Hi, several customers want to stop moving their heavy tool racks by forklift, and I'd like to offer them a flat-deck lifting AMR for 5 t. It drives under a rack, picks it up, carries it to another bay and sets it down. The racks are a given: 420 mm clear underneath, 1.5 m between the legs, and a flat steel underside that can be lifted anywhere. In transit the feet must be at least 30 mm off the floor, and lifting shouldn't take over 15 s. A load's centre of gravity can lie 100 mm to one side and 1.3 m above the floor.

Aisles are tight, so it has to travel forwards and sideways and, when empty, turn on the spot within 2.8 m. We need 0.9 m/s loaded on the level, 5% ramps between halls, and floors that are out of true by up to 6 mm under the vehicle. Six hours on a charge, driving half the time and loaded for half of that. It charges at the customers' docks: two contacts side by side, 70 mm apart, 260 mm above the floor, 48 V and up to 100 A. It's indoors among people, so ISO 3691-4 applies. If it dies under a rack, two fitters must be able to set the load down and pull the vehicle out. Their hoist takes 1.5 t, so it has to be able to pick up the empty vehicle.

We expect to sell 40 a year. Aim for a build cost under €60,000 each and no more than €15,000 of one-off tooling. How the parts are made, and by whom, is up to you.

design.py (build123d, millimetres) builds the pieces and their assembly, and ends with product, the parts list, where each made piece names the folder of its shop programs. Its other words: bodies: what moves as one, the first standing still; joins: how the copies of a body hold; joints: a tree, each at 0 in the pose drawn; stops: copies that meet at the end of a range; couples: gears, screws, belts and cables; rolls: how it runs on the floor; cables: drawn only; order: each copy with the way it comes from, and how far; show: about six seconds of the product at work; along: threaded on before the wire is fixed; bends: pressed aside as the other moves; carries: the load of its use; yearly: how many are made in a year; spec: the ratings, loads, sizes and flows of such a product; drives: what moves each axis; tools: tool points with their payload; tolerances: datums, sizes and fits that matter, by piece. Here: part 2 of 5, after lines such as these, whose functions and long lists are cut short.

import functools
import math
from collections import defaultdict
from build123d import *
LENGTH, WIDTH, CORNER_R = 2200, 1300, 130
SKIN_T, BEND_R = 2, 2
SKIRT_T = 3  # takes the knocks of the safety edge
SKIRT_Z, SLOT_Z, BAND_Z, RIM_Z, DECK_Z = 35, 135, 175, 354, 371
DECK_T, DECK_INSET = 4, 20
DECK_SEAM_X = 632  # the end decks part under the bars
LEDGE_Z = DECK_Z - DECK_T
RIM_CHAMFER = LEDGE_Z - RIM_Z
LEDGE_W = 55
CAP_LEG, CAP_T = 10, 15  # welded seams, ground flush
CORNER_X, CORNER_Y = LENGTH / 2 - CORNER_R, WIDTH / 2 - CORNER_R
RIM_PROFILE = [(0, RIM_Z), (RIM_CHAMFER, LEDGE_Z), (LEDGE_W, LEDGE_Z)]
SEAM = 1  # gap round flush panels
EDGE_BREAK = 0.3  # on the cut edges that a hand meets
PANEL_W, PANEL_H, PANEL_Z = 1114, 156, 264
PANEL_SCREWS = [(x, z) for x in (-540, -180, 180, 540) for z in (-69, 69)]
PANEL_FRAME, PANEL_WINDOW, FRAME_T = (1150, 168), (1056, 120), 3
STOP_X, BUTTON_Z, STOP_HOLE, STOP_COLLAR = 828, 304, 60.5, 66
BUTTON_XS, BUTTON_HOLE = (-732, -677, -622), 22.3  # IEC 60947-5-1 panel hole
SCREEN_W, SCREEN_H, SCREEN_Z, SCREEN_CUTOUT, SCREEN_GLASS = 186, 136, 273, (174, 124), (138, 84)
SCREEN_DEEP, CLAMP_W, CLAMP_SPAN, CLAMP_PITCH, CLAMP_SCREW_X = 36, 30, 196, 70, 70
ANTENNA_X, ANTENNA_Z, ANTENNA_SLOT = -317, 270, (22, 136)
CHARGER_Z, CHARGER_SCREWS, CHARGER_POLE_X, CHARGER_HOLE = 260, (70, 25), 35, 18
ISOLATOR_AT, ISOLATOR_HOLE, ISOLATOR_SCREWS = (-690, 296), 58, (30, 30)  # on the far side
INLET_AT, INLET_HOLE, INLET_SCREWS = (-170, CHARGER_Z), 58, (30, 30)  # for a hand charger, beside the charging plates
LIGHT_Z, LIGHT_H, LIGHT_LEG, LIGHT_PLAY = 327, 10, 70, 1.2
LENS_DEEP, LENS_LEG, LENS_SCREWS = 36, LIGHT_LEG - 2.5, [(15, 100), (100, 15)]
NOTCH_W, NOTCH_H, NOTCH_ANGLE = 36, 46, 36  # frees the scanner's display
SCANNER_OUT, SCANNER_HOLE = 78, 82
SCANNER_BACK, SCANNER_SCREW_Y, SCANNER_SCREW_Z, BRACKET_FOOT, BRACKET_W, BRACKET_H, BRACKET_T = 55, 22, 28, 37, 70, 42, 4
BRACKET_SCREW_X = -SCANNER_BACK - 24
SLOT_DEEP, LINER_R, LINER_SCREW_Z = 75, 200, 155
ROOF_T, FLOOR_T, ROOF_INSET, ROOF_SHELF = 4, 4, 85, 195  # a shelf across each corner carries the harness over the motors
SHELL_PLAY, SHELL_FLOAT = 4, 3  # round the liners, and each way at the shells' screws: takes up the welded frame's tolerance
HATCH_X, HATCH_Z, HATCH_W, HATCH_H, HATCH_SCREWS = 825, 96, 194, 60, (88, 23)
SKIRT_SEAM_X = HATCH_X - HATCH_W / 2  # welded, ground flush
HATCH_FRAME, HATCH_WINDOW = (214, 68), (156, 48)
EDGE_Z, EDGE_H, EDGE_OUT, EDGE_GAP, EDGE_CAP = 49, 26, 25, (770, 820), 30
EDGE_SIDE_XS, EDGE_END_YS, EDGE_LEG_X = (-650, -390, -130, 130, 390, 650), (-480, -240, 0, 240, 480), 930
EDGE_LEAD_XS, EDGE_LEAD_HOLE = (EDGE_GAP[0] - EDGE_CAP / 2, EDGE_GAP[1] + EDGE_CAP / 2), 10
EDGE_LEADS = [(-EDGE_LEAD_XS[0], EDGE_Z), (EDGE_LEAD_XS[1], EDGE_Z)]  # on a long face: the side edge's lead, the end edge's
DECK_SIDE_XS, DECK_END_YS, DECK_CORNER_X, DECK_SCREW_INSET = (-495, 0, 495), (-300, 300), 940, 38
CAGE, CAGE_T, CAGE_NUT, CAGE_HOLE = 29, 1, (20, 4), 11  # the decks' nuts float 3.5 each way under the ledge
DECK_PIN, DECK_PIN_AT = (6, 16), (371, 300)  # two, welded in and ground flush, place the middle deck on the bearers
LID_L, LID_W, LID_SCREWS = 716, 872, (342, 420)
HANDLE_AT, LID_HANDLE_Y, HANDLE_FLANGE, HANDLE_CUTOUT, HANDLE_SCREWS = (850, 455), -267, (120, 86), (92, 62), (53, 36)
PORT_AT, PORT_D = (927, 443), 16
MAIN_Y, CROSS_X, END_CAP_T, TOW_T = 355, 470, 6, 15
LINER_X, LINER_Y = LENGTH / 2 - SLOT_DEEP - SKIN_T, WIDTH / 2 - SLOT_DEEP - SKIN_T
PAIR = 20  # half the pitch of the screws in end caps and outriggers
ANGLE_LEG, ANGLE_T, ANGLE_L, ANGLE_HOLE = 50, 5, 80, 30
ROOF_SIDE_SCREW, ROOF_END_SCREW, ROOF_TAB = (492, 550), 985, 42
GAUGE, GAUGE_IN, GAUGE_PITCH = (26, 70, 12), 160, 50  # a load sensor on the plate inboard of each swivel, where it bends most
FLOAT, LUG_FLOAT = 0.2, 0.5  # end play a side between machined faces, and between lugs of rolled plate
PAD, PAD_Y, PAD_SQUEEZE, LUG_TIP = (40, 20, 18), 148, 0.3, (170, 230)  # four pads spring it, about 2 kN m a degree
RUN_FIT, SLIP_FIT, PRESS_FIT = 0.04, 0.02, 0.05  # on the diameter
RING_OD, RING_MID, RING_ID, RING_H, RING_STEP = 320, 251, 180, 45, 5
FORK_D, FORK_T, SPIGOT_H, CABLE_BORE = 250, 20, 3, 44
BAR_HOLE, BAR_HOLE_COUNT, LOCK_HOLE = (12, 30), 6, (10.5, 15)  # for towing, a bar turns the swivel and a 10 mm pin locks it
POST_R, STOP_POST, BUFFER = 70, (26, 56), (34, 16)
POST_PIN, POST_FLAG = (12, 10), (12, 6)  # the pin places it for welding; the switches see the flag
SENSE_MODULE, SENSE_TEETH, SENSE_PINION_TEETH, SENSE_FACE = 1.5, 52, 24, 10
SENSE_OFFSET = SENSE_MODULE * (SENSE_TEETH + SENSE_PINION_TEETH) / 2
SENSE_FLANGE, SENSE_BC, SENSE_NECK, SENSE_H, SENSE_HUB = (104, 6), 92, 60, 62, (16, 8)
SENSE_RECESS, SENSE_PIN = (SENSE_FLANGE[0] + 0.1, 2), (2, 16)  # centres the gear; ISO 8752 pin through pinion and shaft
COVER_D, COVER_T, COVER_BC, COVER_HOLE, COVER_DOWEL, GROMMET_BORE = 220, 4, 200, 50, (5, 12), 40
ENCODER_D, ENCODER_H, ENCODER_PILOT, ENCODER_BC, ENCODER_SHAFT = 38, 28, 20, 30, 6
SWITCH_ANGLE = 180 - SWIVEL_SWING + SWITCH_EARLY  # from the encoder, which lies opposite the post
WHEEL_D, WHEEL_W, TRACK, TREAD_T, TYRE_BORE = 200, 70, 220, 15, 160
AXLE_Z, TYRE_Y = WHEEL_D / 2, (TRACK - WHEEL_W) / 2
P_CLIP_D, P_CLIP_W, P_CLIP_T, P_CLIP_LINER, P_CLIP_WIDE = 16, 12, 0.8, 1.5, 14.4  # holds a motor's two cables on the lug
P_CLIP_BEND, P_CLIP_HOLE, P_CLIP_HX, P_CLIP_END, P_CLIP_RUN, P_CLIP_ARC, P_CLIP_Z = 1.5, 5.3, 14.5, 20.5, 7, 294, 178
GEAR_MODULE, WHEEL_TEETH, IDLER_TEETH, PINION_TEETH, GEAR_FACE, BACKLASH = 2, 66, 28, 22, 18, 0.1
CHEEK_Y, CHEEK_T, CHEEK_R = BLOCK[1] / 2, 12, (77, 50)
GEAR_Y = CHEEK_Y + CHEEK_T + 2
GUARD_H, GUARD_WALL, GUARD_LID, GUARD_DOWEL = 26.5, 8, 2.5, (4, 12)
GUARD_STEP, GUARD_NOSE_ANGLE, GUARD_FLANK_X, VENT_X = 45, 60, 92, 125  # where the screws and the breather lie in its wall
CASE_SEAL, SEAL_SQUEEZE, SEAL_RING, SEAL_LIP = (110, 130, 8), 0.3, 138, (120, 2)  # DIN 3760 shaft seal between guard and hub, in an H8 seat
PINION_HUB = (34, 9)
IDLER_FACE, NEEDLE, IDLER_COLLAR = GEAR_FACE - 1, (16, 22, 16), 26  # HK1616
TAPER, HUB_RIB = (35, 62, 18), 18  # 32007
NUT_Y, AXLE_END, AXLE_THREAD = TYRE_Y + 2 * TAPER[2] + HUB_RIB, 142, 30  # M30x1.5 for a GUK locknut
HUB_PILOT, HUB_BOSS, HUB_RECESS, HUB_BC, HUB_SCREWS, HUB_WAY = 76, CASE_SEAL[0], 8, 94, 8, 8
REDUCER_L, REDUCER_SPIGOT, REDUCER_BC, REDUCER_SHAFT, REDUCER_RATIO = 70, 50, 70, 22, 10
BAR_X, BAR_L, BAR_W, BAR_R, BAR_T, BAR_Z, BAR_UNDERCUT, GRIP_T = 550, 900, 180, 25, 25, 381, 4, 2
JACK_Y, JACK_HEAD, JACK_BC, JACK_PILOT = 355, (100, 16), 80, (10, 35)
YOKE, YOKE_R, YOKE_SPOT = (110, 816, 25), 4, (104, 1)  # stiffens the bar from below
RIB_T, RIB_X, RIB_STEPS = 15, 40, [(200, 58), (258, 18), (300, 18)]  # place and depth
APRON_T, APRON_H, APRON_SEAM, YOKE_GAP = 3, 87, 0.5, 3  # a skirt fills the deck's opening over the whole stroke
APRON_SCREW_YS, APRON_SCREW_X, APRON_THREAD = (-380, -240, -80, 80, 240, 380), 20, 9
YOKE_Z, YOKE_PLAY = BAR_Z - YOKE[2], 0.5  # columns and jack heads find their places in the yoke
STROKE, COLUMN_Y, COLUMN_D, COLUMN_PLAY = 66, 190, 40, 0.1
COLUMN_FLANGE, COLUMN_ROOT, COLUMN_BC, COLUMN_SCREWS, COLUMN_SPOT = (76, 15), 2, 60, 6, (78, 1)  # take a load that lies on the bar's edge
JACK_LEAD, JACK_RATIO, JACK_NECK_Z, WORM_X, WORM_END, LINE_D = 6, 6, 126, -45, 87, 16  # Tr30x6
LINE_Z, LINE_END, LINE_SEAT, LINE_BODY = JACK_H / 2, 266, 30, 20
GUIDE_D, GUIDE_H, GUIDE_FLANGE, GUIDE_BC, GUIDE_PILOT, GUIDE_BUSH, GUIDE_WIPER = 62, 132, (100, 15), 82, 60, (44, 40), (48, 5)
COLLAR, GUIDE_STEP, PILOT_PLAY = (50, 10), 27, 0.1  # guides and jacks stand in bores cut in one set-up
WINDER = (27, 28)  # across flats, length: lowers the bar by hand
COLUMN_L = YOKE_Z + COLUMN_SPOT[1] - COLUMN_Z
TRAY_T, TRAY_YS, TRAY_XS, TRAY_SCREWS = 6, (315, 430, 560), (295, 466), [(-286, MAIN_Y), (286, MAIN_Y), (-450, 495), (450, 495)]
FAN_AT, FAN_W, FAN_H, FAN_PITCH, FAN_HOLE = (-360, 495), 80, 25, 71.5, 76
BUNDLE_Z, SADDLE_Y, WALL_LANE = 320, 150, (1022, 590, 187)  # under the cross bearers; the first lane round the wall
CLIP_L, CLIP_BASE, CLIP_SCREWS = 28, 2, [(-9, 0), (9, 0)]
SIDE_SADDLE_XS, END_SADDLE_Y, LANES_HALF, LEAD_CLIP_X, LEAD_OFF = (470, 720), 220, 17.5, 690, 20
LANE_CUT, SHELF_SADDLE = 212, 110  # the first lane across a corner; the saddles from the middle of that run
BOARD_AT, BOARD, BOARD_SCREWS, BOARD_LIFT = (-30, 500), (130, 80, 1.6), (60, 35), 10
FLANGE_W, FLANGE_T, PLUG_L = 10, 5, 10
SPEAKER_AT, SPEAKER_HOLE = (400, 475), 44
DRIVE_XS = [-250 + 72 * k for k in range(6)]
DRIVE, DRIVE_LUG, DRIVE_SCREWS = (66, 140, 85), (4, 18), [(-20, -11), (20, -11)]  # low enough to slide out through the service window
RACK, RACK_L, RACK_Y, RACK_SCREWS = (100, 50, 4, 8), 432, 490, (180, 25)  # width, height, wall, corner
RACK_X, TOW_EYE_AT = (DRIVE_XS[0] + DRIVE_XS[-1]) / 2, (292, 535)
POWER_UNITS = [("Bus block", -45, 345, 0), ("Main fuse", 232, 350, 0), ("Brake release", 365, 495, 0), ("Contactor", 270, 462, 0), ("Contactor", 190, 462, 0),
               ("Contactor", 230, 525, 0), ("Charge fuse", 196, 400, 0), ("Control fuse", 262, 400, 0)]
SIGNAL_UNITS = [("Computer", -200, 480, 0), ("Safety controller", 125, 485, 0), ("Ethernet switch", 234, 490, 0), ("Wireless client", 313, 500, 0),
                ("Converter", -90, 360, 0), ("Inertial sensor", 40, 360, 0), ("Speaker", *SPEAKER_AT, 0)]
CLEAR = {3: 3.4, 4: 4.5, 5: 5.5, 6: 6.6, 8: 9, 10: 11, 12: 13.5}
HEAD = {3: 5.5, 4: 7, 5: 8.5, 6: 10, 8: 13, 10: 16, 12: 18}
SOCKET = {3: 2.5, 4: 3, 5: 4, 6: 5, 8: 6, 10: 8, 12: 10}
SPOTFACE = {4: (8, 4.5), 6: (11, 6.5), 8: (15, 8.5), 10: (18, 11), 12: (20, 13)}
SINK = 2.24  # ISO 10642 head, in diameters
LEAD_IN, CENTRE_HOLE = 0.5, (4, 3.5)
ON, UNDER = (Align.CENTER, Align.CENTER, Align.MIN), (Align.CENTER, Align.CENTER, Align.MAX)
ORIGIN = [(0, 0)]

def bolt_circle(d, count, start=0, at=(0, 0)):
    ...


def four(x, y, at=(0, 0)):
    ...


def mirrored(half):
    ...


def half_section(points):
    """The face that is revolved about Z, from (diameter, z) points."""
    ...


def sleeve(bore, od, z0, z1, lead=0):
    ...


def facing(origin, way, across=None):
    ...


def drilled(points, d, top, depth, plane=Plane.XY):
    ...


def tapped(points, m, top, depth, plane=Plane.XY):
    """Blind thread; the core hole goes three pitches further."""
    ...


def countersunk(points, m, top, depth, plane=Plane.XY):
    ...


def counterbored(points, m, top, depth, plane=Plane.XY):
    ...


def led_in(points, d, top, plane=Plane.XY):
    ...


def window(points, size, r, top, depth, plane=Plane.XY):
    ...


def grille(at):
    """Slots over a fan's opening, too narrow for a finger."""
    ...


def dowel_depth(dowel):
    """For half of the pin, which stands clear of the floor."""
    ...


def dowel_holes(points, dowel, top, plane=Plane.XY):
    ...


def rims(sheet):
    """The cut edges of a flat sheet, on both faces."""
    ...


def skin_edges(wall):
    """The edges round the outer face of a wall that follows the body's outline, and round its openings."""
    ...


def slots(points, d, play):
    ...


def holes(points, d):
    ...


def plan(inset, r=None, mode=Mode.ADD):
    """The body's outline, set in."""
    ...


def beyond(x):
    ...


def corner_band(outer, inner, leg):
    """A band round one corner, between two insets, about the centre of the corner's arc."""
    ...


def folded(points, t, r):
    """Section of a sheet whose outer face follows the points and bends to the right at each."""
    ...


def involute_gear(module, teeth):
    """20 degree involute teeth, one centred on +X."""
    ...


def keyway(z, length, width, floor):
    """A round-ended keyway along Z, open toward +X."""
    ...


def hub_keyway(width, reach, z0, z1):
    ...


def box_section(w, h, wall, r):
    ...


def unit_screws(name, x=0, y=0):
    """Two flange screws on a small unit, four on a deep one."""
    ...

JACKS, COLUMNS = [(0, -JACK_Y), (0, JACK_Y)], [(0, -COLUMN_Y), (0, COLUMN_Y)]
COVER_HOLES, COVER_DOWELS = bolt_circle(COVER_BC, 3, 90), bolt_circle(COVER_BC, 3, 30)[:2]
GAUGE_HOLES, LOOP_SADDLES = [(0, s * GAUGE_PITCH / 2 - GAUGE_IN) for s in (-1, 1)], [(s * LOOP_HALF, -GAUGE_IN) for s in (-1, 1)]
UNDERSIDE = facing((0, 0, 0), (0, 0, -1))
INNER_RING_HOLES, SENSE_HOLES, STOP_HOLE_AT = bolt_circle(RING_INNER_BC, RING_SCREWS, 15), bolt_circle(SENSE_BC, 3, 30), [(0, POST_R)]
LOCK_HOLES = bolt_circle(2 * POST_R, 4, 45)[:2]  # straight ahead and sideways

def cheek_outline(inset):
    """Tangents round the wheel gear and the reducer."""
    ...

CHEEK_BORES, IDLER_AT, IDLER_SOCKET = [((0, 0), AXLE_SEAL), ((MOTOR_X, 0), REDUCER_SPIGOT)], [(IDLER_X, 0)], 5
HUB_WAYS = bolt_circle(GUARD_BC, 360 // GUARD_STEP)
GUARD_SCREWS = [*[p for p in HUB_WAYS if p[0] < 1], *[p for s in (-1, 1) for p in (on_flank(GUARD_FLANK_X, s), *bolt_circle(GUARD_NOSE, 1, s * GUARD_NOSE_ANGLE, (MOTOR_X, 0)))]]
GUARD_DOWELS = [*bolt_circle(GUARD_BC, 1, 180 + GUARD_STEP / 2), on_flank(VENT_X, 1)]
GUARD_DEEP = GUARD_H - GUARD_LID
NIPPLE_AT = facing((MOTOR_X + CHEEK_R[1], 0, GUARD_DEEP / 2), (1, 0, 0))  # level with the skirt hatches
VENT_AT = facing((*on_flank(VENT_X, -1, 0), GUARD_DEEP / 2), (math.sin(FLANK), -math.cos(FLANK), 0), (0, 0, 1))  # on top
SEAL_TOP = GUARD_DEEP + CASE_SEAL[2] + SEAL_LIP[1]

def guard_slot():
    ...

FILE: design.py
def make_gear_guard():
    """The gear case: dowelled and screwed all round to the side plate on flange sealant, vented, and a third filled with semi-fluid gear grease.
    The shaft seal goes in from inside, against a lip."""
    with BuildPart() as guard:
        extrude(cheek_outline(0), GUARD_H)
        Cylinder(SEAL_RING / 2, SEAL_TOP, align=ON)
        extrude(cheek_outline(GUARD_WALL), GUARD_DEEP, mode=Mode.SUBTRACT)
        drilled(ORIGIN, CASE_SEAL[1], -GUARD_DEEP, CASE_SEAL[2], UNDERSIDE)
        led_in(ORIGIN, CASE_SEAL[1], -GUARD_DEEP, UNDERSIDE)
        drilled(ORIGIN, SEAL_LIP[0], SEAL_TOP, SEAL_LIP[1])
        drilled(GUARD_SCREWS, CLEAR[4], GUARD_H, GUARD_H)
        dowel_holes([(x, -y) for x, y in GUARD_DOWELS[:1]], GUARD_DOWEL, 0, UNDERSIDE)
        extrude(guard_slot(), dowel_depth(GUARD_DOWEL), mode=Mode.SUBTRACT)
        for port in (NIPPLE_AT, VENT_AT):
            drilled(ORIGIN, 6, 0, GUARD_WALL + 1, port)
    return guard.part


IDLER_JOURNAL, IDLER_SEAT, IDLER_FOOT, IDLER_THREAD = NEEDLE[0] - 0.01, GEAR_Y - CHEEK_Y - CHEEK_T, 0.5 - IDLER_SOCKET, 15
IDLER_GROOVE, IDLER_TOP = (15.2, IDLER_SEAT + GEAR_FACE + FLOAT, 1.1), 23  # DIN 471 16x1
IDLER_PIN_PROFILE = [(0, IDLER_FOOT), (IDLER_JOURNAL - 2 * LEAD_IN, IDLER_FOOT), (IDLER_JOURNAL, IDLER_FOOT + LEAD_IN), (IDLER_JOURNAL, 0), (IDLER_COLLAR, 0), (IDLER_COLLAR, IDLER_SEAT),
                     (IDLER_JOURNAL, IDLER_SEAT), (IDLER_JOURNAL, IDLER_TOP - LEAD_IN), (IDLER_JOURNAL - 2 * LEAD_IN, IDLER_TOP), (0, IDLER_TOP)]


def make_idler_pin():
    """A screw from behind clamps its collar to the side plate."""
    with BuildPart() as pin:
        revolve(half_section(IDLER_PIN_PROFILE), Axis.Z)
        revolve(half_section(sleeve(IDLER_GROOVE[0], IDLER_COLLAR, IDLER_GROOVE[1], IDLER_GROOVE[1] + IDLER_GROOVE[2])), Axis.Z, mode=Mode.SUBTRACT)
        tapped(ORIGIN, 8, -IDLER_FOOT, IDLER_THREAD, UNDERSIDE)
    return pin.part


IDLER_BORE = NEEDLE[1] - 0.02  # N6 for a drawn cup


def make_idler():
    with BuildPart() as gear:
        extrude(involute_gear(GEAR_MODULE, IDLER_TEETH), IDLER_FACE, dir=(0, 0, 1))
        drilled(ORIGIN, IDLER_BORE, IDLER_FACE, IDLER_FACE)
        led_in(ORIGIN, IDLER_BORE, IDLER_FACE)
    return gear.part


PINION_BORE, PINION_KEYWAY = REDUCER_SHAFT - 0.02, (6, 13.8)  # shrunk on, so that friction takes the reversals; DIN 6885 JS9 for a 22 shaft


def make_pinion():
    with BuildPart() as gear:
        extrude(involute_gear(GEAR_MODULE, PINION_TEETH), GEAR_FACE, dir=(0, 0, 1))
        Cylinder(PINION_HUB[0] / 2, PINION_HUB[1], align=UNDER)
        drilled(ORIGIN, PINION_BORE, GEAR_FACE, GEAR_FACE + PINION_HUB[1])
        led_in(ORIGIN, PINION_BORE, PINION_HUB[1], UNDERSIDE)
        hub_keyway(*PINION_KEYWAY, -PINION_HUB[1], GEAR_FACE)
    return gear.part


HUB_HOLES = bolt_circle(HUB_BC, HUB_SCREWS, GUARD_STEP / 2)


def make_wheel_gear():
    with BuildPart() as gear:
        extrude(involute_gear(GEAR_MODULE, WHEEL_TEETH), GEAR_FACE, dir=(0, 0, 1))
        drilled(ORIGIN, HUB_PILOT, GEAR_FACE, GEAR_FACE)
        led_in(ORIGIN, HUB_PILOT, GEAR_FACE)
        counterbored(HUB_HOLES, 6, GEAR_FACE, GEAR_FACE)
    return gear.part


HUB_D, HUB_LIMITS = TYRE_BORE + 0.1, [0, 0.04]  # s7 in the press-on band's H7 bore
HUB_FACE, HUB_NOSE, HUB_SHOULDER, HUB_THREAD = GEAR_Y + GEAR_FACE - TYRE_Y, -18, 56, 16
HUB_OUTSIDE = [(HUB_PILOT - SLIP_FIT - 2, HUB_NOSE), (HUB_PILOT - SLIP_FIT, HUB_NOSE + 1), (HUB_PILOT - SLIP_FIT, HUB_FACE), (HUB_BOSS - 2, HUB_FACE), (HUB_BOSS, HUB_FACE + 2), (HUB_BOSS, HUB_RECESS),
               (HUB_D, HUB_RECESS), (HUB_D, WHEEL_W - 2), (HUB_D - 2, WHEEL_W)]
CUP_SEAT, CUP_LIMITS = TAPER[1] - PRESS_FIT, [-0.01, 0.02]  # R7: the cups turn under a standing load
HUB_INSIDE = [(CUP_SEAT + 2, WHEEL_W), (CUP_SEAT, WHEEL_W - 1), (CUP_SEAT, TAPER[2] + HUB_RIB), (HUB_SHOULDER, TAPER[2] + HUB_RIB), (HUB_SHOULDER, TAPER[2]), (CUP_SEAT, TAPER[2]),
              (CUP_SEAT, HUB_NOSE + 1), (CUP_SEAT + 2, HUB_NOSE)]


def make_wheel_hub():
    with BuildPart() as hub:
        revolve(half_section(HUB_OUTSIDE + HUB_INSIDE), Axis.Z)
        tapped(HUB_HOLES, 6, -HUB_FACE, HUB_THREAD, UNDERSIDE)
        drilled(HUB_WAYS, HUB_WAY, WHEEL_W, WHEEL_W - HUB_RECESS)  # for the guard's screws and their key
    return hub.part


SENSE_BLANK = [(CABLE_BORE, 0), (SENSE_FLANGE[0], 0), SENSE_FLANGE, (SENSE_NECK, SENSE_FLANGE[1]), (SENSE_NECK, SENSE_H), (CABLE_BORE, SENSE_H)]


def make_swivel_gear():
    """The motors' cables rise through it."""
    with BuildPart() as gear:
        revolve(half_section(SENSE_BLANK), Axis.Z)
        extrude(involute_gear(SENSE_MODULE, SENSE_TEETH).moved(Pos(0, 0, SENSE_H - SENSE_FACE)), SENSE_FACE, dir=(0, 0, 1))
        drilled(ORIGIN, CABLE_BORE, SENSE_H, SENSE_H)
        drilled(SENSE_HOLES, CLEAR[5], SENSE_FLANGE[1], SENSE_FLANGE[1])
    return gear.part


def make_encoder_pinion():
    with BuildPart() as gear:
        extrude(involute_gear(SENSE_MODULE, SENSE_PINION_TEETH), SENSE_FACE, dir=(0, 0, 1))
        Cylinder(SENSE_HUB[0] / 2, SENSE_HUB[1], align=UNDER)
        drilled(ORIGIN, ENCODER_SHAFT, SENSE_FACE, SENSE_FACE + SENSE_HUB[1])
        drilled([(0, -SENSE_HUB[1] / 2)], SENSE_PIN[0], SENSE_HUB[0] / 2, SENSE_HUB[0], Plane.YZ)
    return gear.part


STOP_POST_PROFILE = [(0, -POST_PIN[1]), (POST_PIN[0] - 1.2, -POST_PIN[1]), (POST_PIN[0] - 0.2, LEAD_IN - POST_PIN[1]), (POST_PIN[0] - 0.2, 0), (STOP_POST[0], 0), (STOP_POST[0], STOP_POST[1] - LEAD_IN),
                     (STOP_POST[0] - 2 * LEAD_IN, STOP_POST[1]), (POST_FLAG[0], STOP_POST[1]), (POST_FLAG[0], STOP_POST[1] + POST_FLAG[1]), (0, STOP_POST[1] + POST_FLAG[1])]


def make_stop_post():
    with BuildPart() as post:
        revolve(half_section(STOP_POST_PROFILE), Axis.Z)
    return post.part


def make_stop_buffer():
    with BuildPart() as buffer:
        Cylinder(BUFFER[0] / 2, BUFFER[1], align=ON)
        Hole(STOP_POST[0] / 2)
    return buffer.part


ENCODER_AT = (0, -SENSE_OFFSET)
ENCODER_HOLES = bolt_circle(ENCODER_BC, 3, 30, ENCODER_AT)
SWITCH_HOLES = [bolt_circle(2 * POST_R, 1, -90 + s * SWITCH_ANGLE)[0] for s in (-1, 1)]


def make_sensor_plate():
    """Its two dowels and the encoder's pilot fix the mesh."""
    with BuildPart() as plate:
        with BuildSketch():
            Circle(COVER_D / 2)
            holes(ORIGIN, COVER_HOLE)
            holes([ENCODER_AT], ENCODER_PILOT)
            holes(ENCODER_HOLES, CLEAR[3])
            holes(COVER_HOLES, CLEAR[5])
            holes(COVER_DOWELS, COVER_DOWEL[0])
            holes(SWITCH_HOLES, 12)  # M12x1
            holes(LOCK_HOLES[:1], LOCK_HOLE[0])
        extrude(amount=COVER_T)
    return plate.part


# ---------------------------------------------------------------- Lift

BAR_HOLES = [p for at in JACKS for p in bolt_circle(JACK_BC, 4, 0, at)]
PILOT_HOLE, FLANGE_HOLES = JACK_PILOT[0] + YOKE_PLAY, bolt_circle(COLUMN_BC, COLUMN_SCREWS)
COLUMN_HOLES = [p for at in COLUMNS for p in bolt_circle(COLUMN_BC, COLUMN_SCREWS, 90, at)]
YOKE_EDGES = [(facing((YOKE[0] / 2, 0, YOKE[2] / 2), (1, 0, 0)), [(y, 0) for y in APRON_SCREW_YS]),
              *[(facing((0, s * YOKE[1] / 2, YOKE[2] / 2), (0, s, 0)), [(APRON_SCREW_X, 0)]) for s in (-1, 1)]]  # the screws of one half of the skirt
ALL_YOKE_EDGES = [(Plane(Rot(0, 0, turn) * edge.location), points) for turn in (0, 180) for edge, points in YOKE_EDGES]


def make_lift_bar():
    with BuildPart() as bar:
        with BuildSketch():
            RectangleRounded(BAR_W, BAR_L, BAR_R)
        extrude(amount=BAR_T)
        chamfer(bar.edges().group_by(Axis.Z)[0], BAR_UNDERCUT)
        chamfer(bar.edges().group_by(Axis.Z)[-1], EDGE_BREAK)
        counterbored(BAR_HOLES, 10, BAR_T, BAR_T)
        drilled(JACKS, PILOT_HOLE, BAR_T, BAR_T)
    return bar.part


def make_yoke_plate():
    """Lies on the jack heads and holds the columns; the bar comes off it from above."""
    with BuildPart() as plate:
        with BuildSketch():
            RectangleRounded(*YOKE[:2], YOKE_R)
        extrude(amount=YOKE[2])
        drilled(JACKS, YOKE_SPOT[0], YOKE_SPOT[1], YOKE_SPOT[1])
        drilled(COLUMNS, COLUMN_SPOT[0], COLUMN_SPOT[1], COLUMN_SPOT[1])
        counterbored(COLUMN_HOLES, 8, YOKE[2], YOKE[2])
        drilled(BAR_HOLES, CLEAR[10], YOKE[2], YOKE[2])
        drilled(JACKS, PILOT_HOLE, YOKE[2], YOKE[2])
        for edge, points in ALL_YOKE_EDGES:
            tapped(points, 3, 0, APRON_THREAD, edge)
    return plate.part


APRON = (YOKE[0] + 2 * APRON_T, YOKE[1] + 2 * APRON_T)
APRON_PROFILE = [(APRON_SEAM / 2, APRON[1] / 2), (APRON[0] / 2, APRON[1] / 2), (APRON[0] / 2, -APRON[1] / 2), (APRON_SEAM / 2, -APRON[1] / 2)]


def make_yoke_skirt():
    """Two halves make a smooth wall round the yoke, which still reaches below the deck at the top of the stroke."""
    with BuildPart() as skirt:
        extrude(Plane.XY.offset(YOKE[2]) * folded(APRON_PROFILE, APRON_T, APRON_T), APRON_H, dir=(0, 0, -1))
        for edge, points in YOKE_EDGES:
            countersunk(points, 3, APRON_T, APRON_T, edge)
    return skirt.part


def make_yoke_rib():
    """Deepest over the guides; its outer seam is ground flush for the skirt."""
    with BuildPart() as rib:
        with BuildSketch():
            Polygon(*mirrored([*[(y, -deep) for y, deep in RIB_STEPS], (RIB_STEPS[-1][0], 0)]), align=None)
        extrude(amount=RIB_T)
    return rib.part


def make_grip_pad():
    with BuildPart() as pad:
        with BuildSketch():
            RectangleRounded(BAR_W - 2, BAR_L - 2, BAR_R - 1)
            holes(BAR_HOLES, SPOTFACE[10][0])
            holes(JACKS, PILOT_HOLE)
        extrude(amount=GRIP_T)
    return pad.part


COLUMN_SHANK, COLUMN_NECK, COLUMN_THREAD = COLUMN_D - COLUMN_PLAY, COLUMN_L - COLUMN_FLANGE[1], 27
COLUMN_PROFILE = [(0, 0), (COLUMN_SHANK - 2, 0), (COLUMN_SHANK, 1), (COLUMN_SHANK, COLUMN_NECK - COLUMN_ROOT), (COLUMN_SHANK + 2 * COLUMN_ROOT, COLUMN_NECK), (COLUMN_FLANGE[0], COLUMN_NECK),
                  (COLUMN_FLANGE[0], COLUMN_L - 1), (COLUMN_FLANGE[0] - 2, COLUMN_L), (0, COLUMN_L)]


def make_guide_column():
    with BuildPart() as column:
        revolve(half_section(COLUMN_PROFILE), Axis.Z)
        drilled(FLANGE_HOLES, 8, COLUMN_L, COLUMN_FLANGE[1])
        tapped(ORIGIN, 12, 0, COLUMN_THREAD, UNDERSIDE)
    return column.part


def make_stop_collar():
    with BuildPart() as collar:
        Cylinder(COLLAR[0] / 2, COLLAR[1], align=ON)
        countersunk(ORIGIN, 12, COLLAR[1], COLLAR[1])
    return collar.part


GUIDE_SPIGOT, GUIDE_HOLES = 4, bolt_circle(GUIDE_BC, 4, 45)
GUIDE_OUTSIDE = [(GUIDE_PILOT - PILOT_PLAY - 1, -GUIDE_SPIGOT), (GUIDE_PILOT - PILOT_PLAY, LEAD_IN - GUIDE_SPIGOT), (GUIDE_PILOT - PILOT_PLAY, 0), (GUIDE_FLANGE[0], 0), GUIDE_FLANGE, (GUIDE_D, GUIDE_FLANGE[1]),
                 (GUIDE_D, GUIDE_H - 1), (GUIDE_D - 2, GUIDE_H)]
GUIDE_INSIDE = [(GUIDE_WIPER[0] + 1, GUIDE_H), (GUIDE_WIPER[0], GUIDE_H - LEAD_IN), (GUIDE_WIPER[0], GUIDE_H - GUIDE_WIPER[1]), (GUIDE_BUSH[0], GUIDE_H - GUIDE_WIPER[1]), (GUIDE_BUSH[0], GUIDE_STEP),
                (COLLAR[0] + 2, GUIDE_STEP), (COLLAR[0] + 2, -GUIDE_SPIGOT)]


def make_guide_housing():
    with BuildPart() as housing:
        revolve(half_section(GUIDE_OUTSIDE + GUIDE_INSIDE), Axis.Z)
        drilled(GUIDE_HOLES, CLEAR[8], GUIDE_FLANGE[1], GUIDE_FLANGE[1])
    return housing.part


LINE_HALF = [(LINE_BODY - SLIP_FIT, LINE_END - LINE_SEAT - LEAD_IN), (LINE_BODY - SLIP_FIT - 2 * LEAD_IN, LINE_END - LINE_SEAT), (LINE_D - SLIP_FIT, LINE_END - LINE_SEAT),
             (LINE_D - SLIP_FIT, LINE_END - LEAD_IN), (LINE_D - SLIP_FIT - 2 * LEAD_IN, LINE_END), (0, LINE_END)]
LINE_KEYS = [(0, 50, 6, 6.5), *[(s * (LINE_END - LINE_SEAT / 2), 20, 5, 5) for s in (-1, 1)]]  # DIN 6885: place, length, width, floor


def make_lift_shaft():
    with BuildPart() as shaft:
        revolve(half_section([*[(d, -z) for d, z in reversed(LINE_HALF)], *LINE_HALF]), Axis.Z)
        for key in LINE_KEYS:
            keyway(*key)
    return shaft.part


WINDER_KEYWAY, WINDER_SCREW = (5, 10.3), facing((0, WINDER[0] / 2, WINDER[1] / 2), (0, 1, 0))  # DIN 6885 for a 16 shaft


def make_winding_nut():
    """On a jack's free shaft end, behind the service panel: a socket spanner lowers the bar 1 mm a turn."""
    with BuildPart() as nut:
        with BuildSketch():
            RegularPolygon(WINDER[0] / 2, 6, major_radius=False)
            holes(ORIGIN, LINE_D)
        extrude(amount=WINDER[1])
        led_in(ORIGIN, LINE_D, 0, UNDERSIDE)
        hub_keyway(*WINDER_KEYWAY, 0, WINDER[1])
        drilled(ORIGIN, 5, 0, WINDER[0] / 2, WINDER_SCREW)
    return nut.part


# ---------------------------------------------------------------- Upper shell; end pieces are drawn at the +x end

SIDES = [facing((0, s * WIDTH / 2, 0), (0, s, 0), (-s, 0, 0)) for s in (-1, 1)]
END = facing((LENGTH / 2, 0, 0), (1, 0, 0))
CAP_Z, COVER_SEAM_X = LEDGE_Z - CAP_T, PANEL_W / 2
RAIL_Z, SILL_H = PANEL_Z + PANEL_H / 2, PANEL_Z - PANEL_H / 2 - BAND_Z
RAIL_HOLES = [(x, DECK_SCREW_INSET) for x in DECK_SIDE_XS]
COVER_LEDGE_HOLES = [(DECK_CORNER_X, s * (WIDTH / 2 - DECK_SCREW_INSET)) for s in (-1, 1)] + [(LENGTH / 2 - DECK_SCREW_INSET, y) for y in DECK_END_YS]
STOPS, BUTTONS = [(-STOP_X, BUTTON_Z), (STOP_X, BUTTON_Z)], [(x, BUTTON_Z) for x in BUTTON_XS]
CHARGER_POLES = [(s * CHARGER_POLE_X, CHARGER_Z) for s in (-1, 1)]


def rim_section(z):
    """The wall from z up, with its chamfer and the ledge for the deck."""
    return folded([(0, z), *RIM_PROFILE], SKIN_T, BEND_R)

@functools.cache
def end_cover():
    """What both end covers share: two rolled corners with light slots, the rim, stop buttons, antenna slot and scanner notch."""
    rim, leg = rim_section(RAIL_Z), CORNER_X - CAP_LEG - COVER_SEAM_X
    with BuildPart() as cover:
        with BuildSketch(Plane.XY.offset(BAND_Z)):
            plan(0)
            plan(SKIN_T, mode=Mode.SUBTRACT)
            beyond(COVER_SEAM_X)
        extrude(amount=CAP_Z - BAND_Z)
        extrude(facing((COVER_SEAM_X, -WIDTH / 2, 0), (1, 0, 0)) * rim, leg, dir=(1, 0, 0))
        extrude(facing((COVER_SEAM_X, WIDTH / 2, 0), (-1, 0, 0), (0, -1, 0)) * rim, leg, dir=(1, 0, 0))
        extrude(facing((LENGTH / 2, 0, 0), (0, 1, 0), (-1, 0, 0)) * rim, CORNER_Y - CAP_LEG, both=True)
        drilled(COVER_LEDGE_HOLES, CAGE_HOLE, LEDGE_Z, SKIN_T)
        with Locations(*[(CORNER_X - LIGHT_LEG + CORNER_R, s * (CORNER_Y - LIGHT_LEG + CORNER_R), LIGHT_Z) for s in (-1, 1)]):
            Box(2 * CORNER_R, 2 * CORNER_R, LIGHT_H + LIGHT_PLAY, mode=Mode.SUBTRACT)
        window([(ANTENNA_X, ANTENNA_Z)], ANTENNA_SLOT, 3, 0, SKIN_T, END)
        half = math.degrees(NOTCH_W / 2 / CORNER_R)
        notch = Pos(CORNER_X, CORNER_Y) * Rot(0, 0, NOTCH_ANGLE - half) * half_section(sleeve(CORNER_R, 3 * CORNER_R, BAND_Z, BAND_Z + NOTCH_H))
        revolve(notch, Axis((CORNER_X, CORNER_Y, 0), (0, 0, 1)), 2 * half, mode=Mode.SUBTRACT)
        chamfer(skin_edges(cover).filter_by(lambda e: e.center().Z < RAIL_Z), EDGE_BREAK)
        for side, stop in zip(SIDES, STOPS[::-1]):
            drilled([stop], STOP_HOLE, 0, SKIN_T, side)
    return cover.part


def make_screen_cover():
    blank = end_cover()
    with BuildPart() as cover:
        add(blank)
        window([(0, SCREEN_Z)], SCREEN_CUTOUT, 1, 0, SKIN_T, END)
        drilled(BUTTONS, BUTTON_HOLE, 0, SKIN_T, SIDES[1])
    return cover.part


def make_charging_cover():
    blank = end_cover()
    with BuildPart() as cover:
        add(blank)
        drilled(four(*CHARGER_SCREWS, (0, CHARGER_Z)), CLEAR[5], 0, SKIN_T, END)
        drilled(CHARGER_POLES, CHARGER_HOLE, 0, SKIN_T, END)
        drilled([INLET_AT], INLET_HOLE, 0, SKIN_T, END)
        drilled(four(*INLET_SCREWS, INLET_AT), CLEAR[5], 0, SKIN_T, END)
        drilled([ISOLATOR_AT], ISOLATOR_HOLE, 0, SKIN_T, SIDES[1])
        drilled(four(*ISOLATOR_SCREWS, ISOLATOR_AT), CLEAR[5], 0, SKIN_T, SIDES[1])
    return cover.part


def make_side_rail():
    """The rim over a service panel."""
    with BuildPart() as rail:
        extrude(Plane.YZ * rim_section(RAIL_Z), COVER_SEAM_X, both=True)
        chamfer(rail.edges().filter_by(Axis.X).group_by(Axis.Z)[0] + rail.edges().filter_by(Axis.X).group_by(Axis.Y)[-1], EDGE_BREAK)
        drilled(RAIL_HOLES, CAGE_HOLE, LEDGE_Z, SKIN_T)
    return rail.part


def make_panel_sill():
    with BuildPart() as sill:
        Box(PANEL_W, SILL_H, SKIN_T, align=ON)
        chamfer(sill.edges().filter_by(Axis.X).group_by(Axis.Z)[-1], EDGE_BREAK)
    return sill.part


def make_corner_cap():
    """Carries the rim's chamfer round the corner."""
    with BuildPart() as cap:
        extrude(corner_band(0, LEDGE_W, CAP_LEG), CAP_T)
        chamfer([e for e in cap.edges().group_by(Axis.Z)[-1] if e.center().length > CORNER_R - 1], RIM_CHAMFER)
        countersunk(LENS_SCREWS, 4, CAP_T, CAP_T)
    return cap.part


def make_light_lens():
    with BuildPart() as lens:
        extrude(corner_band(0, LENS_DEEP, LENS_LEG), LIGHT_H)
        drilled(LENS_SCREWS, CLEAR[4], LIGHT_H, LIGHT_H)
    return lens.part


SCANNER_AT = Pos(CORNER_X, CORNER_Y) * Rot(0, 0, 45) * Pos(SCANNER_OUT, 0)
BRACKET_HOLES = [(BRACKET_SCREW_X, s * SCANNER_SCREW_Y) for s in (-1, 1)]
ROOF_BRACKET_HOLES = [tuple((SCANNER_AT * Pos(*p)).position)[:2] for p in BRACKET_HOLES]
ROOF_HOLES = [(ROOF_SIDE_SCREW[0], -ROOF_SIDE_SCREW[1]), ROOF_SIDE_SCREW, (ROOF_END_SCREW, 0)]
ROOF_X, ROOF_Y = LENGTH / 2 - ROOF_INSET, WIDTH / 2 - ROOF_INSET
LANES_X, LANES_Y, LANES_CUT = WALL_LANE[0] + LANES_HALF, WALL_LANE[1] + LANES_HALF, LANE_CUT + 10  # the middle of the lanes
SHELF_SADDLES = [Pos(LANES_X - LANES_CUT / 2, s * (LANES_Y - LANES_CUT / 2)) * Rot(0, 0, -45 * s) * Pos(along, 0) for s in (-1, 1) for along in (-SHELF_SADDLE, SHELF_SADDLE)]
ROOF_SADDLE_HOLES = [tuple((at * Pos(*p)).position)[:2] for at in SHELF_SADDLES for p in CLIP_SCREWS]


def make_slot_roof():
    """Half of the ring that closes the upper shell below, with tabs that lie on the frame."""
    with BuildPart() as roof:
        with BuildSketch():
            plan(SKIN_T)
            Polygon(*mirrored([(ROOF_X - ROOF_SHELF, -ROOF_Y), (ROOF_X, ROOF_SHELF - ROOF_Y), (ROOF_X, ROOF_Y - ROOF_SHELF), (ROOF_X - ROOF_SHELF, ROOF_Y)]), align=None, mode=Mode.SUBTRACT)
            with Locations(*ROOF_HOLES, (ROOF_X, 0)):
                RectangleRounded(ROOF_TAB, ROOF_TAB, 4)
            beyond(0)
            holes([tuple(SCANNER_AT.position)[:2]], SCANNER_HOLE)
        extrude(amount=ROOF_T)
        chamfer(rims(roof), EDGE_BREAK)
        drilled(ROOF_HOLES, 8 + 2 * SHELL_FLOAT, ROOF_T, ROOF_T)
        drilled(ROOF_BRACKET_HOLES + ROOF_SADDLE_HOLES, 4, ROOF_T, ROOF_T)
    return roof.part


def make_panel_frame():
    with BuildPart() as frame:
        with BuildSketch():
            RectangleRounded(*PANEL_FRAME, 4)
            RectangleRounded(*PANEL_WINDOW, 8, mode=Mode.SUBTRACT)
        extrude(amount=FRAME_T)
        chamfer(rims(frame), EDGE_BREAK)
        drilled(PANEL_SCREWS, 3, FRAME_T, FRAME_T)
    return frame.part


def make_service_panel():
    with BuildPart() as panel:
        with BuildSketch():
            RectangleRounded(PANEL_W - 2 * SEAM, PANEL_H - 2 * SEAM, 1)
        extrude(amount=SKIN_T)
        chamfer(rims(panel), EDGE_BREAK)
        countersunk(PANEL_SCREWS, 3, SKIN_T, SKIN_T)
    return panel.part


BRACKET_PROFILE = [(-SCANNER_BACK, BRACKET_H), (-SCANNER_BACK, 0), (-SCANNER_BACK - BRACKET_FOOT, 0)]
BRACKET_SLOT = (9, CLEAR[5])  # lets the scan plane be levelled
SCANNER_HOLES = [(s * SCANNER_SCREW_Y, SCANNER_SCREW_Z) for s in (-1, 1)]


def make_scanner_bracket():
    with BuildPart() as bracket:
        extrude(Plane.XZ * folded(BRACKET_PROFILE, BRACKET_T, BRACKET_T), BRACKET_W / 2, both=True)
        drilled(BRACKET_HOLES, CLEAR[4], BRACKET_T, BRACKET_T)
        with BuildSketch(Plane.YZ.offset(-SCANNER_BACK)):
            with Locations(*SCANNER_HOLES):
                SlotOverall(*BRACKET_SLOT, rotation=90)
        extrude(amount=-BRACKET_T, mode=Mode.SUBTRACT)
    return bracket.part


CLAMP_H = SCREEN_DEEP  # its legs bear on the wall's inner face
CLAMP_PROFILE = [(-CLAMP_SPAN / 2, 0), (-CLAMP_SPAN / 2, CLAMP_H), (CLAMP_SPAN / 2, CLAMP_H), (CLAMP_SPAN / 2, 0)]
CLAMP_HOLES = [(-CLAMP_SCREW_X, 0), (CLAMP_SCREW_X, 0)]


def make_screen_clamp():
    with BuildPart() as clamp:
        extrude(Plane.XZ * folded(CLAMP_PROFILE, SKIN_T, BEND_R), CLAMP_W / 2, both=True)
        drilled(CLAMP_HOLES, CLEAR[4], CLAMP_H, SKIN_T)
    return clamp.part


DECK_HOLES = [(x, s * (WIDTH / 2 - DECK_SCREW_INSET)) for s in (-1, 1) for x in DECK_SIDE_XS]
DECK_PIN_HOLES = [(s * DECK_PIN_AT[0], s * DECK_PIN_AT[1]) for s in (-1, 1)]
END_HANDLES = [(HANDLE_AT[0], s * HANDLE_AT[1]) for s in (-1, 1)]
PORTS = [(PORT_AT[0], s * PORT_AT[1]) for s in (-1, 1)]
END_HANDLE_HOLES = [p for at in END_HANDLES for p in four(*HANDLE_SCREWS[::-1], at)]
LID_HOLES = [(x * LID_SCREWS[0], y * LID_SCREWS[1]) for x in (-1, 0, 1) for y in (-1, 0, 1) if x or y]
LID_HANDLE_HOLES = four(*HANDLE_SCREWS, (0, LID_HANDLE_Y))


def make_deck():
    """Placed from the frame, like the hatch and the yokes, by two pins in the bearers; lifts off over the yokes, once the bars are unscrewed."""
    with BuildPart() as deck:
        with BuildSketch():
            Rectangle(2 * DECK_SEAM_X, WIDTH - 2 * DECK_INSET)
            RectangleRounded(LID_L, LID_W, 10, mode=Mode.SUBTRACT)
            with Locations((-BAR_X, 0), (BAR_X, 0)):
                RectangleRounded(APRON[0] + 2 * YOKE_GAP, APRON[1] + 2 * YOKE_GAP, 2 * APRON_T + YOKE_GAP, mode=Mode.SUBTRACT)
        extrude(amount=DECK_T)
        chamfer(rims(deck), EDGE_BREAK)
        countersunk(DECK_HOLES, 4, DECK_T, DECK_T)
        drilled(DECK_PIN_HOLES, DECK_PIN[0], DECK_T, DECK_T)
    return deck.part


def make_end_deck():
    """Comes off by its two handles, over the wheel modules, the lifting eyes, a scanner and two lights."""
    with BuildPart() as deck:
        with BuildSketch():
            plan(DECK_INSET)
            beyond(DECK_SEAM_X + SEAM)
            holes(PORTS, PORT_D)
        extrude(amount=DECK_T)
        chamfer(rims(deck), EDGE_BREAK)
        drilled(END_HANDLE_HOLES, 3, DECK_T, DECK_T)
        window(END_HANDLES, HANDLE_CUTOUT[::-1], 6, DECK_T, DECK_T)
        countersunk(COVER_LEDGE_HOLES, 4, DECK_T, DECK_T)
    return deck.part


def make_deck_hatch():
    with BuildPart() as lid:
        with BuildSketch():
            RectangleRounded(LID_L - 2 * SEAM, LID_W - 2 * SEAM, 10 - SEAM)
        extrude(amount=DECK_T)
        chamfer(rims(lid), EDGE_BREAK)
        drilled(LID_HANDLE_HOLES, 3, DECK_T, DECK_T)
        window([(0, LID_HANDLE_Y)], HANDLE_CUTOUT, 6, DECK_T, DECK_T)
        countersunk(LID_HOLES, 4, DECK_T, DECK_T)
    return lid.part


# ---------------------------------------------------------------- Lower shell

EDGE_END_HOLES, EDGE_SIDE_HOLES = [(y, EDGE_Z) for y in EDGE_END_YS], [(x, EDGE_Z) for x in EDGE_SIDE_XS]


def make_end_skirt():
    with BuildPart() as skirt:
        with BuildSketch(Plane.XY.offset(SKIRT_Z)):
            plan(0)
            plan(SKIRT_T, mode=Mode.SUBTRACT)
            beyond(SKIRT_SEAM_X)
        extrude(amount=SLOT_Z - SKIRT_Z)
        for side, s in zip(SIDES, (1, -1)):
            window([(s * (HATCH_X - 1), HATCH_Z)], (HATCH_W + 2, HATCH_H), 1, 0, SKIRT_T, side)
        outside, foot = skin_edges(skirt), skirt.edges().group_by(Axis.Z)[0]
        chamfer([e for e in outside + (foot - outside) if e.center().X > SKIRT_SEAM_X + SEAM], EDGE_BREAK)  # the welded ends stay square
        drilled(EDGE_END_HOLES, CLEAR[5], 0, SKIRT_T, END)
        for side, s, lead in zip(SIDES, (1, -1), EDGE_LEADS[::-1]):
            drilled([(s * EDGE_LEG_X, EDGE_Z)], CLEAR[5], 0, SKIRT_T, side)
            drilled([lead], EDGE_LEAD_HOLE, 0, SKIRT_T, side)
    return skirt.part


def make_side_skirt():
    with BuildPart() as skirt:
        with BuildSketch():
            with Locations((0, SKIRT_Z)):
                Rectangle(2 * SKIRT_SEAM_X, SLOT_Z - SKIRT_Z, align=(Align.CENTER, Align.MIN))
        extrude(amount=SKIRT_T)
        chamfer(rims(skirt), EDGE_BREAK)
        drilled(EDGE_SIDE_HOLES, CLEAR[5], SKIRT_T, SKIRT_T)
    return skirt.part


FLOOR_HOLES = [*four(PAIR, LINER_Y + ANGLE_HOLE, (CROSS_X, 0)), (LINER_X + ANGLE_HOLE, -PAIR), (LINER_X + ANGLE_HOLE, PAIR)]


def make_slot_floor():
    with BuildPart() as floor:
        with BuildSketch():
            plan(SKIRT_T)
            plan(SLOT_DEEP - SHELL_PLAY, LINER_R + SHELL_PLAY, Mode.SUBTRACT)
            beyond(0)
        extrude(amount=FLOOR_T)
        chamfer(rims(floor), EDGE_BREAK)
        drilled(FLOOR_HOLES, 6, FLOOR_T, FLOOR_T)
    return floor.part


def make_hatch_frame():
    with BuildPart() as frame:
        with BuildSketch():
            RectangleRounded(*HATCH_FRAME, 3)
            RectangleRounded(*HATCH_WINDOW, 5, mode=Mode.SUBTRACT)
            holes(four(*HATCH_SCREWS), 3)
        extrude(amount=FRAME_T)
    return frame.part


def make_skirt_hatch():
    with BuildPart() as hatch:
        with BuildSketch():
            RectangleRounded(HATCH_W - 2 * SEAM, HATCH_H - 2 * SEAM, 1)
        extrude(amount=SKIRT_T)
        countersunk(four(*HATCH_SCREWS), 3, SKIRT_T, SKIRT_T)
    return hatch.part


LINER_H = BAND_Z - SLOT_Z - 1


def make_end_liner():
    with BuildPart() as liner:
        with BuildSketch():
            plan(SLOT_DEEP, LINER_R)
            plan(SLOT_DEEP + SKIN_T, LINER_R - SKIN_T, Mode.SUBTRACT)
            beyond(CROSS_X + SHELL_FLOAT)
        extrude(amount=LINER_H / 2, both=True)
        chamfer(liner.edges().filter_by(Plane.XY), EDGE_BREAK)
        drilled([(-PAIR, 0), (PAIR, 0)], CLEAR[4], -SLOT_DEEP, SKIN_T, END)
        drilled(ORIGIN, CLEAR[12], -SLOT_DEEP, SKIN_T, END)  # for the towing eye
        for side, s in zip(SIDES, (1, -1)):
            with BuildSketch(side.offset(-SLOT_DEEP)):
                with Locations((s * (CROSS_X + PAIR), 0)):
                    SlotCenterToCenter(2 * SHELL_FLOAT, CLEAR[4])
            extrude(amount=-SKIN_T, mode=Mode.SUBTRACT)
    return liner.part


SIDE_LINER_HOLES = [(s * (CROSS_X - PAIR), 0) for s in (-1, 1)]


def make_side_liner():
    with BuildPart() as liner:
        with BuildSketch():
            Rectangle(2 * (CROSS_X - SHELL_FLOAT), LINER_H)
            slots(SIDE_LINER_HOLES, CLEAR[4], SHELL_FLOAT)
        extrude(amount=SKIN_T)
    return liner.part


# ---------------------------------------------------------------- Trays and board

FAN_HOLES = four(FAN_PITCH / 2, FAN_PITCH / 2, FAN_AT)
POWER_HOLES = [p for name, x, y, _ in POWER_UNITS for p in unit_screws(name, x, y)] + FAN_HOLES
SIGNAL_HOLES = [p for name, x, y, _ in SIGNAL_UNITS for p in unit_screws(name, x, y)] + FAN_HOLES
TRAY_OUTLINE = mirrored([(TRAY_XS[0], TRAY_YS[0]), (TRAY_XS[0], TRAY_YS[1]), (TRAY_XS[1], TRAY_YS[1]), (TRAY_XS[1], TRAY_YS[2])])


def tray_blank():
    with BuildSketch() as tray:
        Polygon(*TRAY_OUTLINE, align=None)
        fillet(tray.vertices(), 6)
        holes(TRAY_SCREWS, CLEAR[6])
        grille(FAN_AT)
    return tray.sketch


def make_power_tray():
    with BuildPart() as tray:
        extrude(tray_blank(), TRAY_T)
        drilled(POWER_HOLES, 4, TRAY_T, TRAY_T)
        drilled(four(*RACK_SCREWS, (RACK_X, RACK_Y)), CLEAR[6], TRAY_T, TRAY_T)
        drilled([TOW_EYE_AT], 12, TRAY_T, TRAY_T)  # stows the towing eye
    return tray.part


RACK_FRONT = facing((0, RACK[0] / 2, RACK[1] / 2), (0, 1, 0), (-1, 0, 0))
RACK_HOLES = [(RACK_X - at - x, z) for at in DRIVE_XS for x, z in DRIVE_SCREWS]


def make_drive_rack():
    """Raises the drives to the service window."""
    with BuildPart() as rack:
        extrude(box_section(*RACK), RACK_L / 2, both=True)
        drilled(RACK_HOLES, 4, 0, RACK[2], RACK_FRONT)
        drilled(four(*RACK_SCREWS), 6, RACK[1] / 2, RACK[2], UNDERSIDE)
    return rack.part


def make_signal_tray():
    with BuildPart() as tray:
        extrude(tray_blank(), TRAY_T)
        drilled([SPEAKER_AT], SPEAKER_HOLE, TRAY_T, TRAY_T)
        drilled(SIGNAL_HOLES, 4, TRAY_T, TRAY_T)
        drilled(four(*BOARD_SCREWS, BOARD_AT), 3, TRAY_T, TRAY_T)
    return tray.part


def make_io_board():
    with BuildPart() as board:
        with BuildSketch():
            Rectangle(*BOARD[:2])
            holes(four(*BOARD_SCREWS), 3.2)
        extrude(amount=BOARD[2])
    return board.part


# ---------------------------------------------------------------- Bought parts

def hex_socket(across, top, depth):
    with BuildSketch(Plane.XY.offset(top)) as socket:
        RegularPolygon(across / 2, 6, major_radius=False)
    extrude(socket.sketch, -depth, mode=Mode.SUBTRACT)


def make_cap_screw(m, length):
    with BuildPart() as screw:
        revolve(half_section([(0, -length), (0.85 * m, -length), (m, 0.08 * m - length), (m, 0), (HEAD[m], 0), (HEAD[m], 0.9 * m), (HEAD[m] - 0.2 * m, m), (0, m)]), Axis.Z)
        hex_socket(SOCKET[m], m, 0.55 * m)
    return screw.part


def make_flush_screw(m, length):
    with BuildPart() as screw:
        revolve(half_section([(0, -length), (0.8 * m, -length), (m, 0.1 * m - length), (m, -(SINK - 1) * m / 2), (SINK * m, 0), (0, 0)]), Axis.Z)
        hex_socket(0.63 * m, 0, 0.4 * m)
    return screw.part


def make_button_screw(m, length):
    with BuildPart() as screw:
        revolve(half_section([(0, -length), (0.8 * m, -length), (m, 0.1 * m - length), (m, 0), (1.9 * m, 0), (1.9 * m, 0.08 * m), (1.6 * m, 0.32 * m), (0.85 * m, 0.55 * m), (0, 0.55 * m)]), Axis.Z)
        hex_socket(0.62 * m, 0.55 * m, 0.35 * m)
    return screw.part


def make_set_screw(m, length):
    with BuildPart() as screw:
        revolve(half_section([(0, -length), (0.75 * m, -length), (m, 0.12 * m - length), (m, 0), (0, 0)]), Axis.Z)
        hex_socket(m / 2, 0, 0.65 * m)
    return screw.part


WASHER_SCREWS = {6: (9, 18, 3), 8: (12, 24, 4)}  # length under the washer; the washer's diameter and thickness


def make_washer_screw(m):
    length, d, t = WASHER_SCREWS[m]
    with BuildPart() as screw:
        revolve(half_section([(0, -length), (0.85 * m, -length), (m, 0.08 * m - length), (m, 0), (d, 0), (d, t), (HEAD[m], t), (HEAD[m], t + 0.9 * m), (HEAD[m] - 0.2 * m, t + m), (0, t + m)]), Axis.Z)
        hex_socket(SOCKET[m], t + m, 0.55 * m)
    return screw.part


def make_dowel(d, length):
    with BuildPart() as pin:
        revolve(half_section(sleeve(0, d, 0, length, d / 10)), Axis.Z)
    return pin.part


EYES = {"Lifting eye": (12, 18, 32, 10, 50, 30), "Battery eye": (10, 17, 25, 8, 45, 25)}  # thread and its length, collar and its height, ring outside and inside


def make_eye(name):
    m, length, collar, collar_h, outer, inner = EYES[name]
    with BuildPart() as eye:
        revolve(half_section([(0, -length), (0.85 * m, -length), (m, 0.08 * m - length), (m, 0), (collar, 0), (collar, 3), (collar / 2, collar_h + 1), (0, collar_h + 1)]), Axis.Z)
        with Locations(Pos(0, 0, outer / 2 + 1) * Rot(0, 90, 0)):
            Torus((outer + inner) / 4, (outer - inner) / 4)
    return eye.part


NIPPLE_THREAD = 5.5


def make_grease_nipple():
    with BuildPart() as nipple:
        revolve(half_section([(0, -NIPPLE_THREAD), (5, -NIPPLE_THREAD), (6, 0.5 - NIPPLE_THREAD), (6, 3), (4.8, 5.5), (6.5, 7.5), (6.5, 8.5), (4, 10.5), (0, 10.5)]), Axis.Z)
        with BuildSketch():
            RegularPolygon(3.5, 6, major_radius=False)
        extrude(amount=3)
    return nipple.part


def make_nut(m, across, height):
    with BuildPart() as nut:
        with BuildSketch():
            RegularPolygon(across / 2, 6, major_radius=False)
            holes(ORIGIN, m)
        extrude(amount=height)
    return nut.part


def make_breather():
    with BuildPart() as vent:
        revolve(half_section([(0, -NIPPLE_THREAD), (5, -NIPPLE_THREAD), (6, 0.5 - NIPPLE_THREAD), (6, 5), (10, 5), (10, 10), (8, 11), (0, 11)]), Axis.Z)
        with BuildSketch():
            RegularPolygon(5, 6, major_radius=False)
        extrude(amount=4)
    return vent.part


def make_nut_cage():
    """Its rim is welded to the sheet; the square nut slides in it and cannot turn."""
    with BuildPart() as cage:
        Box(CAGE, CAGE, CAGE_NUT[1] + FLOAT + CAGE_T, align=ON)
        Box(CAGE - 2 * CAGE_T, CAGE - 2 * CAGE_T, CAGE_NUT[1] + FLOAT, align=ON, mode=Mode.SUBTRACT)
        Hole(CAGE_HOLE / 2)
    return cage.part


def make_floating_nut():
    with BuildPart() as nut:
        Box(CAGE_NUT[0], *CAGE_NUT, align=ON)
        Hole(2)
    return nut.part


def make_spring_pin():
    d, length = SENSE_PIN
    with BuildPart() as pin:
        revolve(half_section([(0.6 * d, -length), (0.8 * d, -length), (d, 0.45 - length), (d, -0.45), (0.8 * d, 0), (0.6 * d, 0)]), Axis.Z)
        Box(0.24, d, length, align=(Align.CENTER, Align.MAX, Align.MAX), mode=Mode.SUBTRACT)
    return pin.part


P_CLIP_AXIS, P_CLIP_LEGS = P_CLIP_D / 2 + P_CLIP_LINER + P_CLIP_T, 2 * P_CLIP_T + 0.2


def make_p_clip_band():
    r, b, upper = P_CLIP_AXIS - P_CLIP_T / 2, P_CLIP_BEND + P_CLIP_T / 2, P_CLIP_LEGS - P_CLIP_T / 2  # to the middle of the band
    fall = math.degrees(math.asin((P_CLIP_AXIS - upper - b) / (r + b)))
    knee = (r + b) * math.cos(math.radians(fall))
    with BuildPart() as band:
        with BuildLine(Plane.XZ) as path:
            Line((P_CLIP_END, P_CLIP_T / 2), (0, P_CLIP_T / 2))
            CenterArc((0, P_CLIP_AXIS), r, -90, -270 - fall)
            CenterArc((knee, upper + b), b, 180 - fall, 90 + fall)
            Line((knee, upper), (P_CLIP_END, upper))
        with BuildSketch(facing((P_CLIP_END, 0, P_CLIP_T / 2), (-1, 0, 0))):
            Rectangle(P_CLIP_W, P_CLIP_T)
        sweep(path=path.line)
        drilled([(P_CLIP_HX, 0)], P_CLIP_HOLE, P_CLIP_LEGS, P_CLIP_LEGS)
        fillet(band.edges().filter_by(Axis.Z).group_by(Axis.X)[-1], 0.4 * P_CLIP_W)
    return band.part


def make_p_clip_liner():
    with BuildPart() as liner:
        with BuildSketch(Plane.YZ) as channel:  # grips the band's edges
            with Locations((0, (P_CLIP_T + P_CLIP_LINER - 0.8) / 2)):
                Rectangle(P_CLIP_WIDE, P_CLIP_T + P_CLIP_LINER + 0.8)
            with Locations((0, P_CLIP_T / 2)):
                Rectangle(P_CLIP_W + 0.1, P_CLIP_T + 0.1, mode=Mode.SUBTRACT)
            with Locations((0, -0.5)):
                Rectangle(P_CLIP_W - 4, 1.2, mode=Mode.SUBTRACT)
        extrude(amount=P_CLIP_RUN)
        revolve(channel.sketch, Axis((0, 0, P_CLIP_AXIS), (0, 1, 0)), P_CLIP_ARC)
        split(bisect_by=Plane.XY)  # the screw presses the lips flat
    return liner.part


def make_rocker_pad():
    with BuildPart() as pad:
        Box(*PAD, align=ON)
    return pad.part


def make_load_sensor():
    """Reads the plate's strain between its two feet."""
    with BuildPart() as sensor:
        with BuildSketch():
            RectangleRounded(*GAUGE[:2], 4)
            holes([(x, y + GAUGE_IN) for x, y in GAUGE_HOLES], CLEAR[6])
        extrude(amount=GAUGE[2])
        Cylinder(6.5, GAUGE[2] + PLUG_L, align=ON)
        Box(GAUGE[0], GAUGE_PITCH - 20, 1, align=ON, mode=Mode.SUBTRACT)
    return sensor.part


LOCKNUT_H = 10.7


def make_locknut():
    with BuildPart() as nut:
        revolve(half_section([(AXLE_THREAD, 0), (40, 0), (44, 1.5), (44, 7.8), (38, LOCKNUT_H), (AXLE_THREAD, LOCKNUT_H)]), Axis.Z)
        with PolarLocations(22, 4):
            Box(4, 5, LOCKNUT_H, align=ON, mode=Mode.SUBTRACT)
    return nut.part


def make_circlip(groove, t, wide):
    with BuildPart() as clip:
        with BuildSketch():
            Circle(groove / 2 + wide)
            holes(ORIGIN, groove)
            Rectangle(groove, 3, align=(Align.MAX, Align.CENTER), mode=Mode.SUBTRACT)
        extrude(amount=t)
    return clip.part


def make_key(width, length):
    with BuildPart() as key:
        with BuildSketch():
            SlotOverall(length, width)
        extrude(amount=width)
    return key.part


def make_flanged_bush(bore, seat, length, flange, flange_t):
    od = seat + PRESS_FIT  # sold oversize for an H7 seat
    with BuildPart() as bush:
        revolve(half_section([(bore, flange_t - length), (od - 1, flange_t - length), (od, flange_t - length + 1), (od, 0), (flange, 0), (flange, flange_t), (bore, flange_t)]), Axis.Z)
    return bush.part


def make_bearing_cup():
    with BuildPart() as cup:
        revolve(half_section([(54, 0), (TAPER[1] - 1, 0), (TAPER[1], 0.5), (TAPER[1], 14), (59, 14)]), Axis.Z)
    return cup.part


def make_bearing_cone():
    with BuildPart() as cone:
        revolve(half_section([(TAPER[0], 0), (42, 0), (42, 1.4), (54.45, 1.4), (58.95, 14), (48, 15.5), (48, TAPER[2]), (TAPER[0], TAPER[2])]), Axis.Z)
    return cone.part


def make_hub_cap():
    with BuildPart() as cap:
        revolve(half_section([(TAPER[1] - 4, 0), (TAPER[1], 0), (TAPER[1], 7), (0, 7), (0, 5), (TAPER[1] - 4, 5)]), Axis.Z)
    return cap.part


BAND_D = WHEEL_D - 2 * TREAD_T


def make_tread():
    """Slightly crowned, with broken shoulders."""
    with BuildPart() as tread:
        edge = WHEEL_D - 0.6
        revolve(half_section([(BAND_D, 0), (edge - 6, 0), (edge, 3), (WHEEL_D, WHEEL_W / 2), (edge, WHEEL_W - 3), (edge - 6, WHEEL_W), (BAND_D, WHEEL_W)]), Axis.Z)
    return tread.part


RACE = (RING_H / 2 - 7, RING_H / 2 + 7)
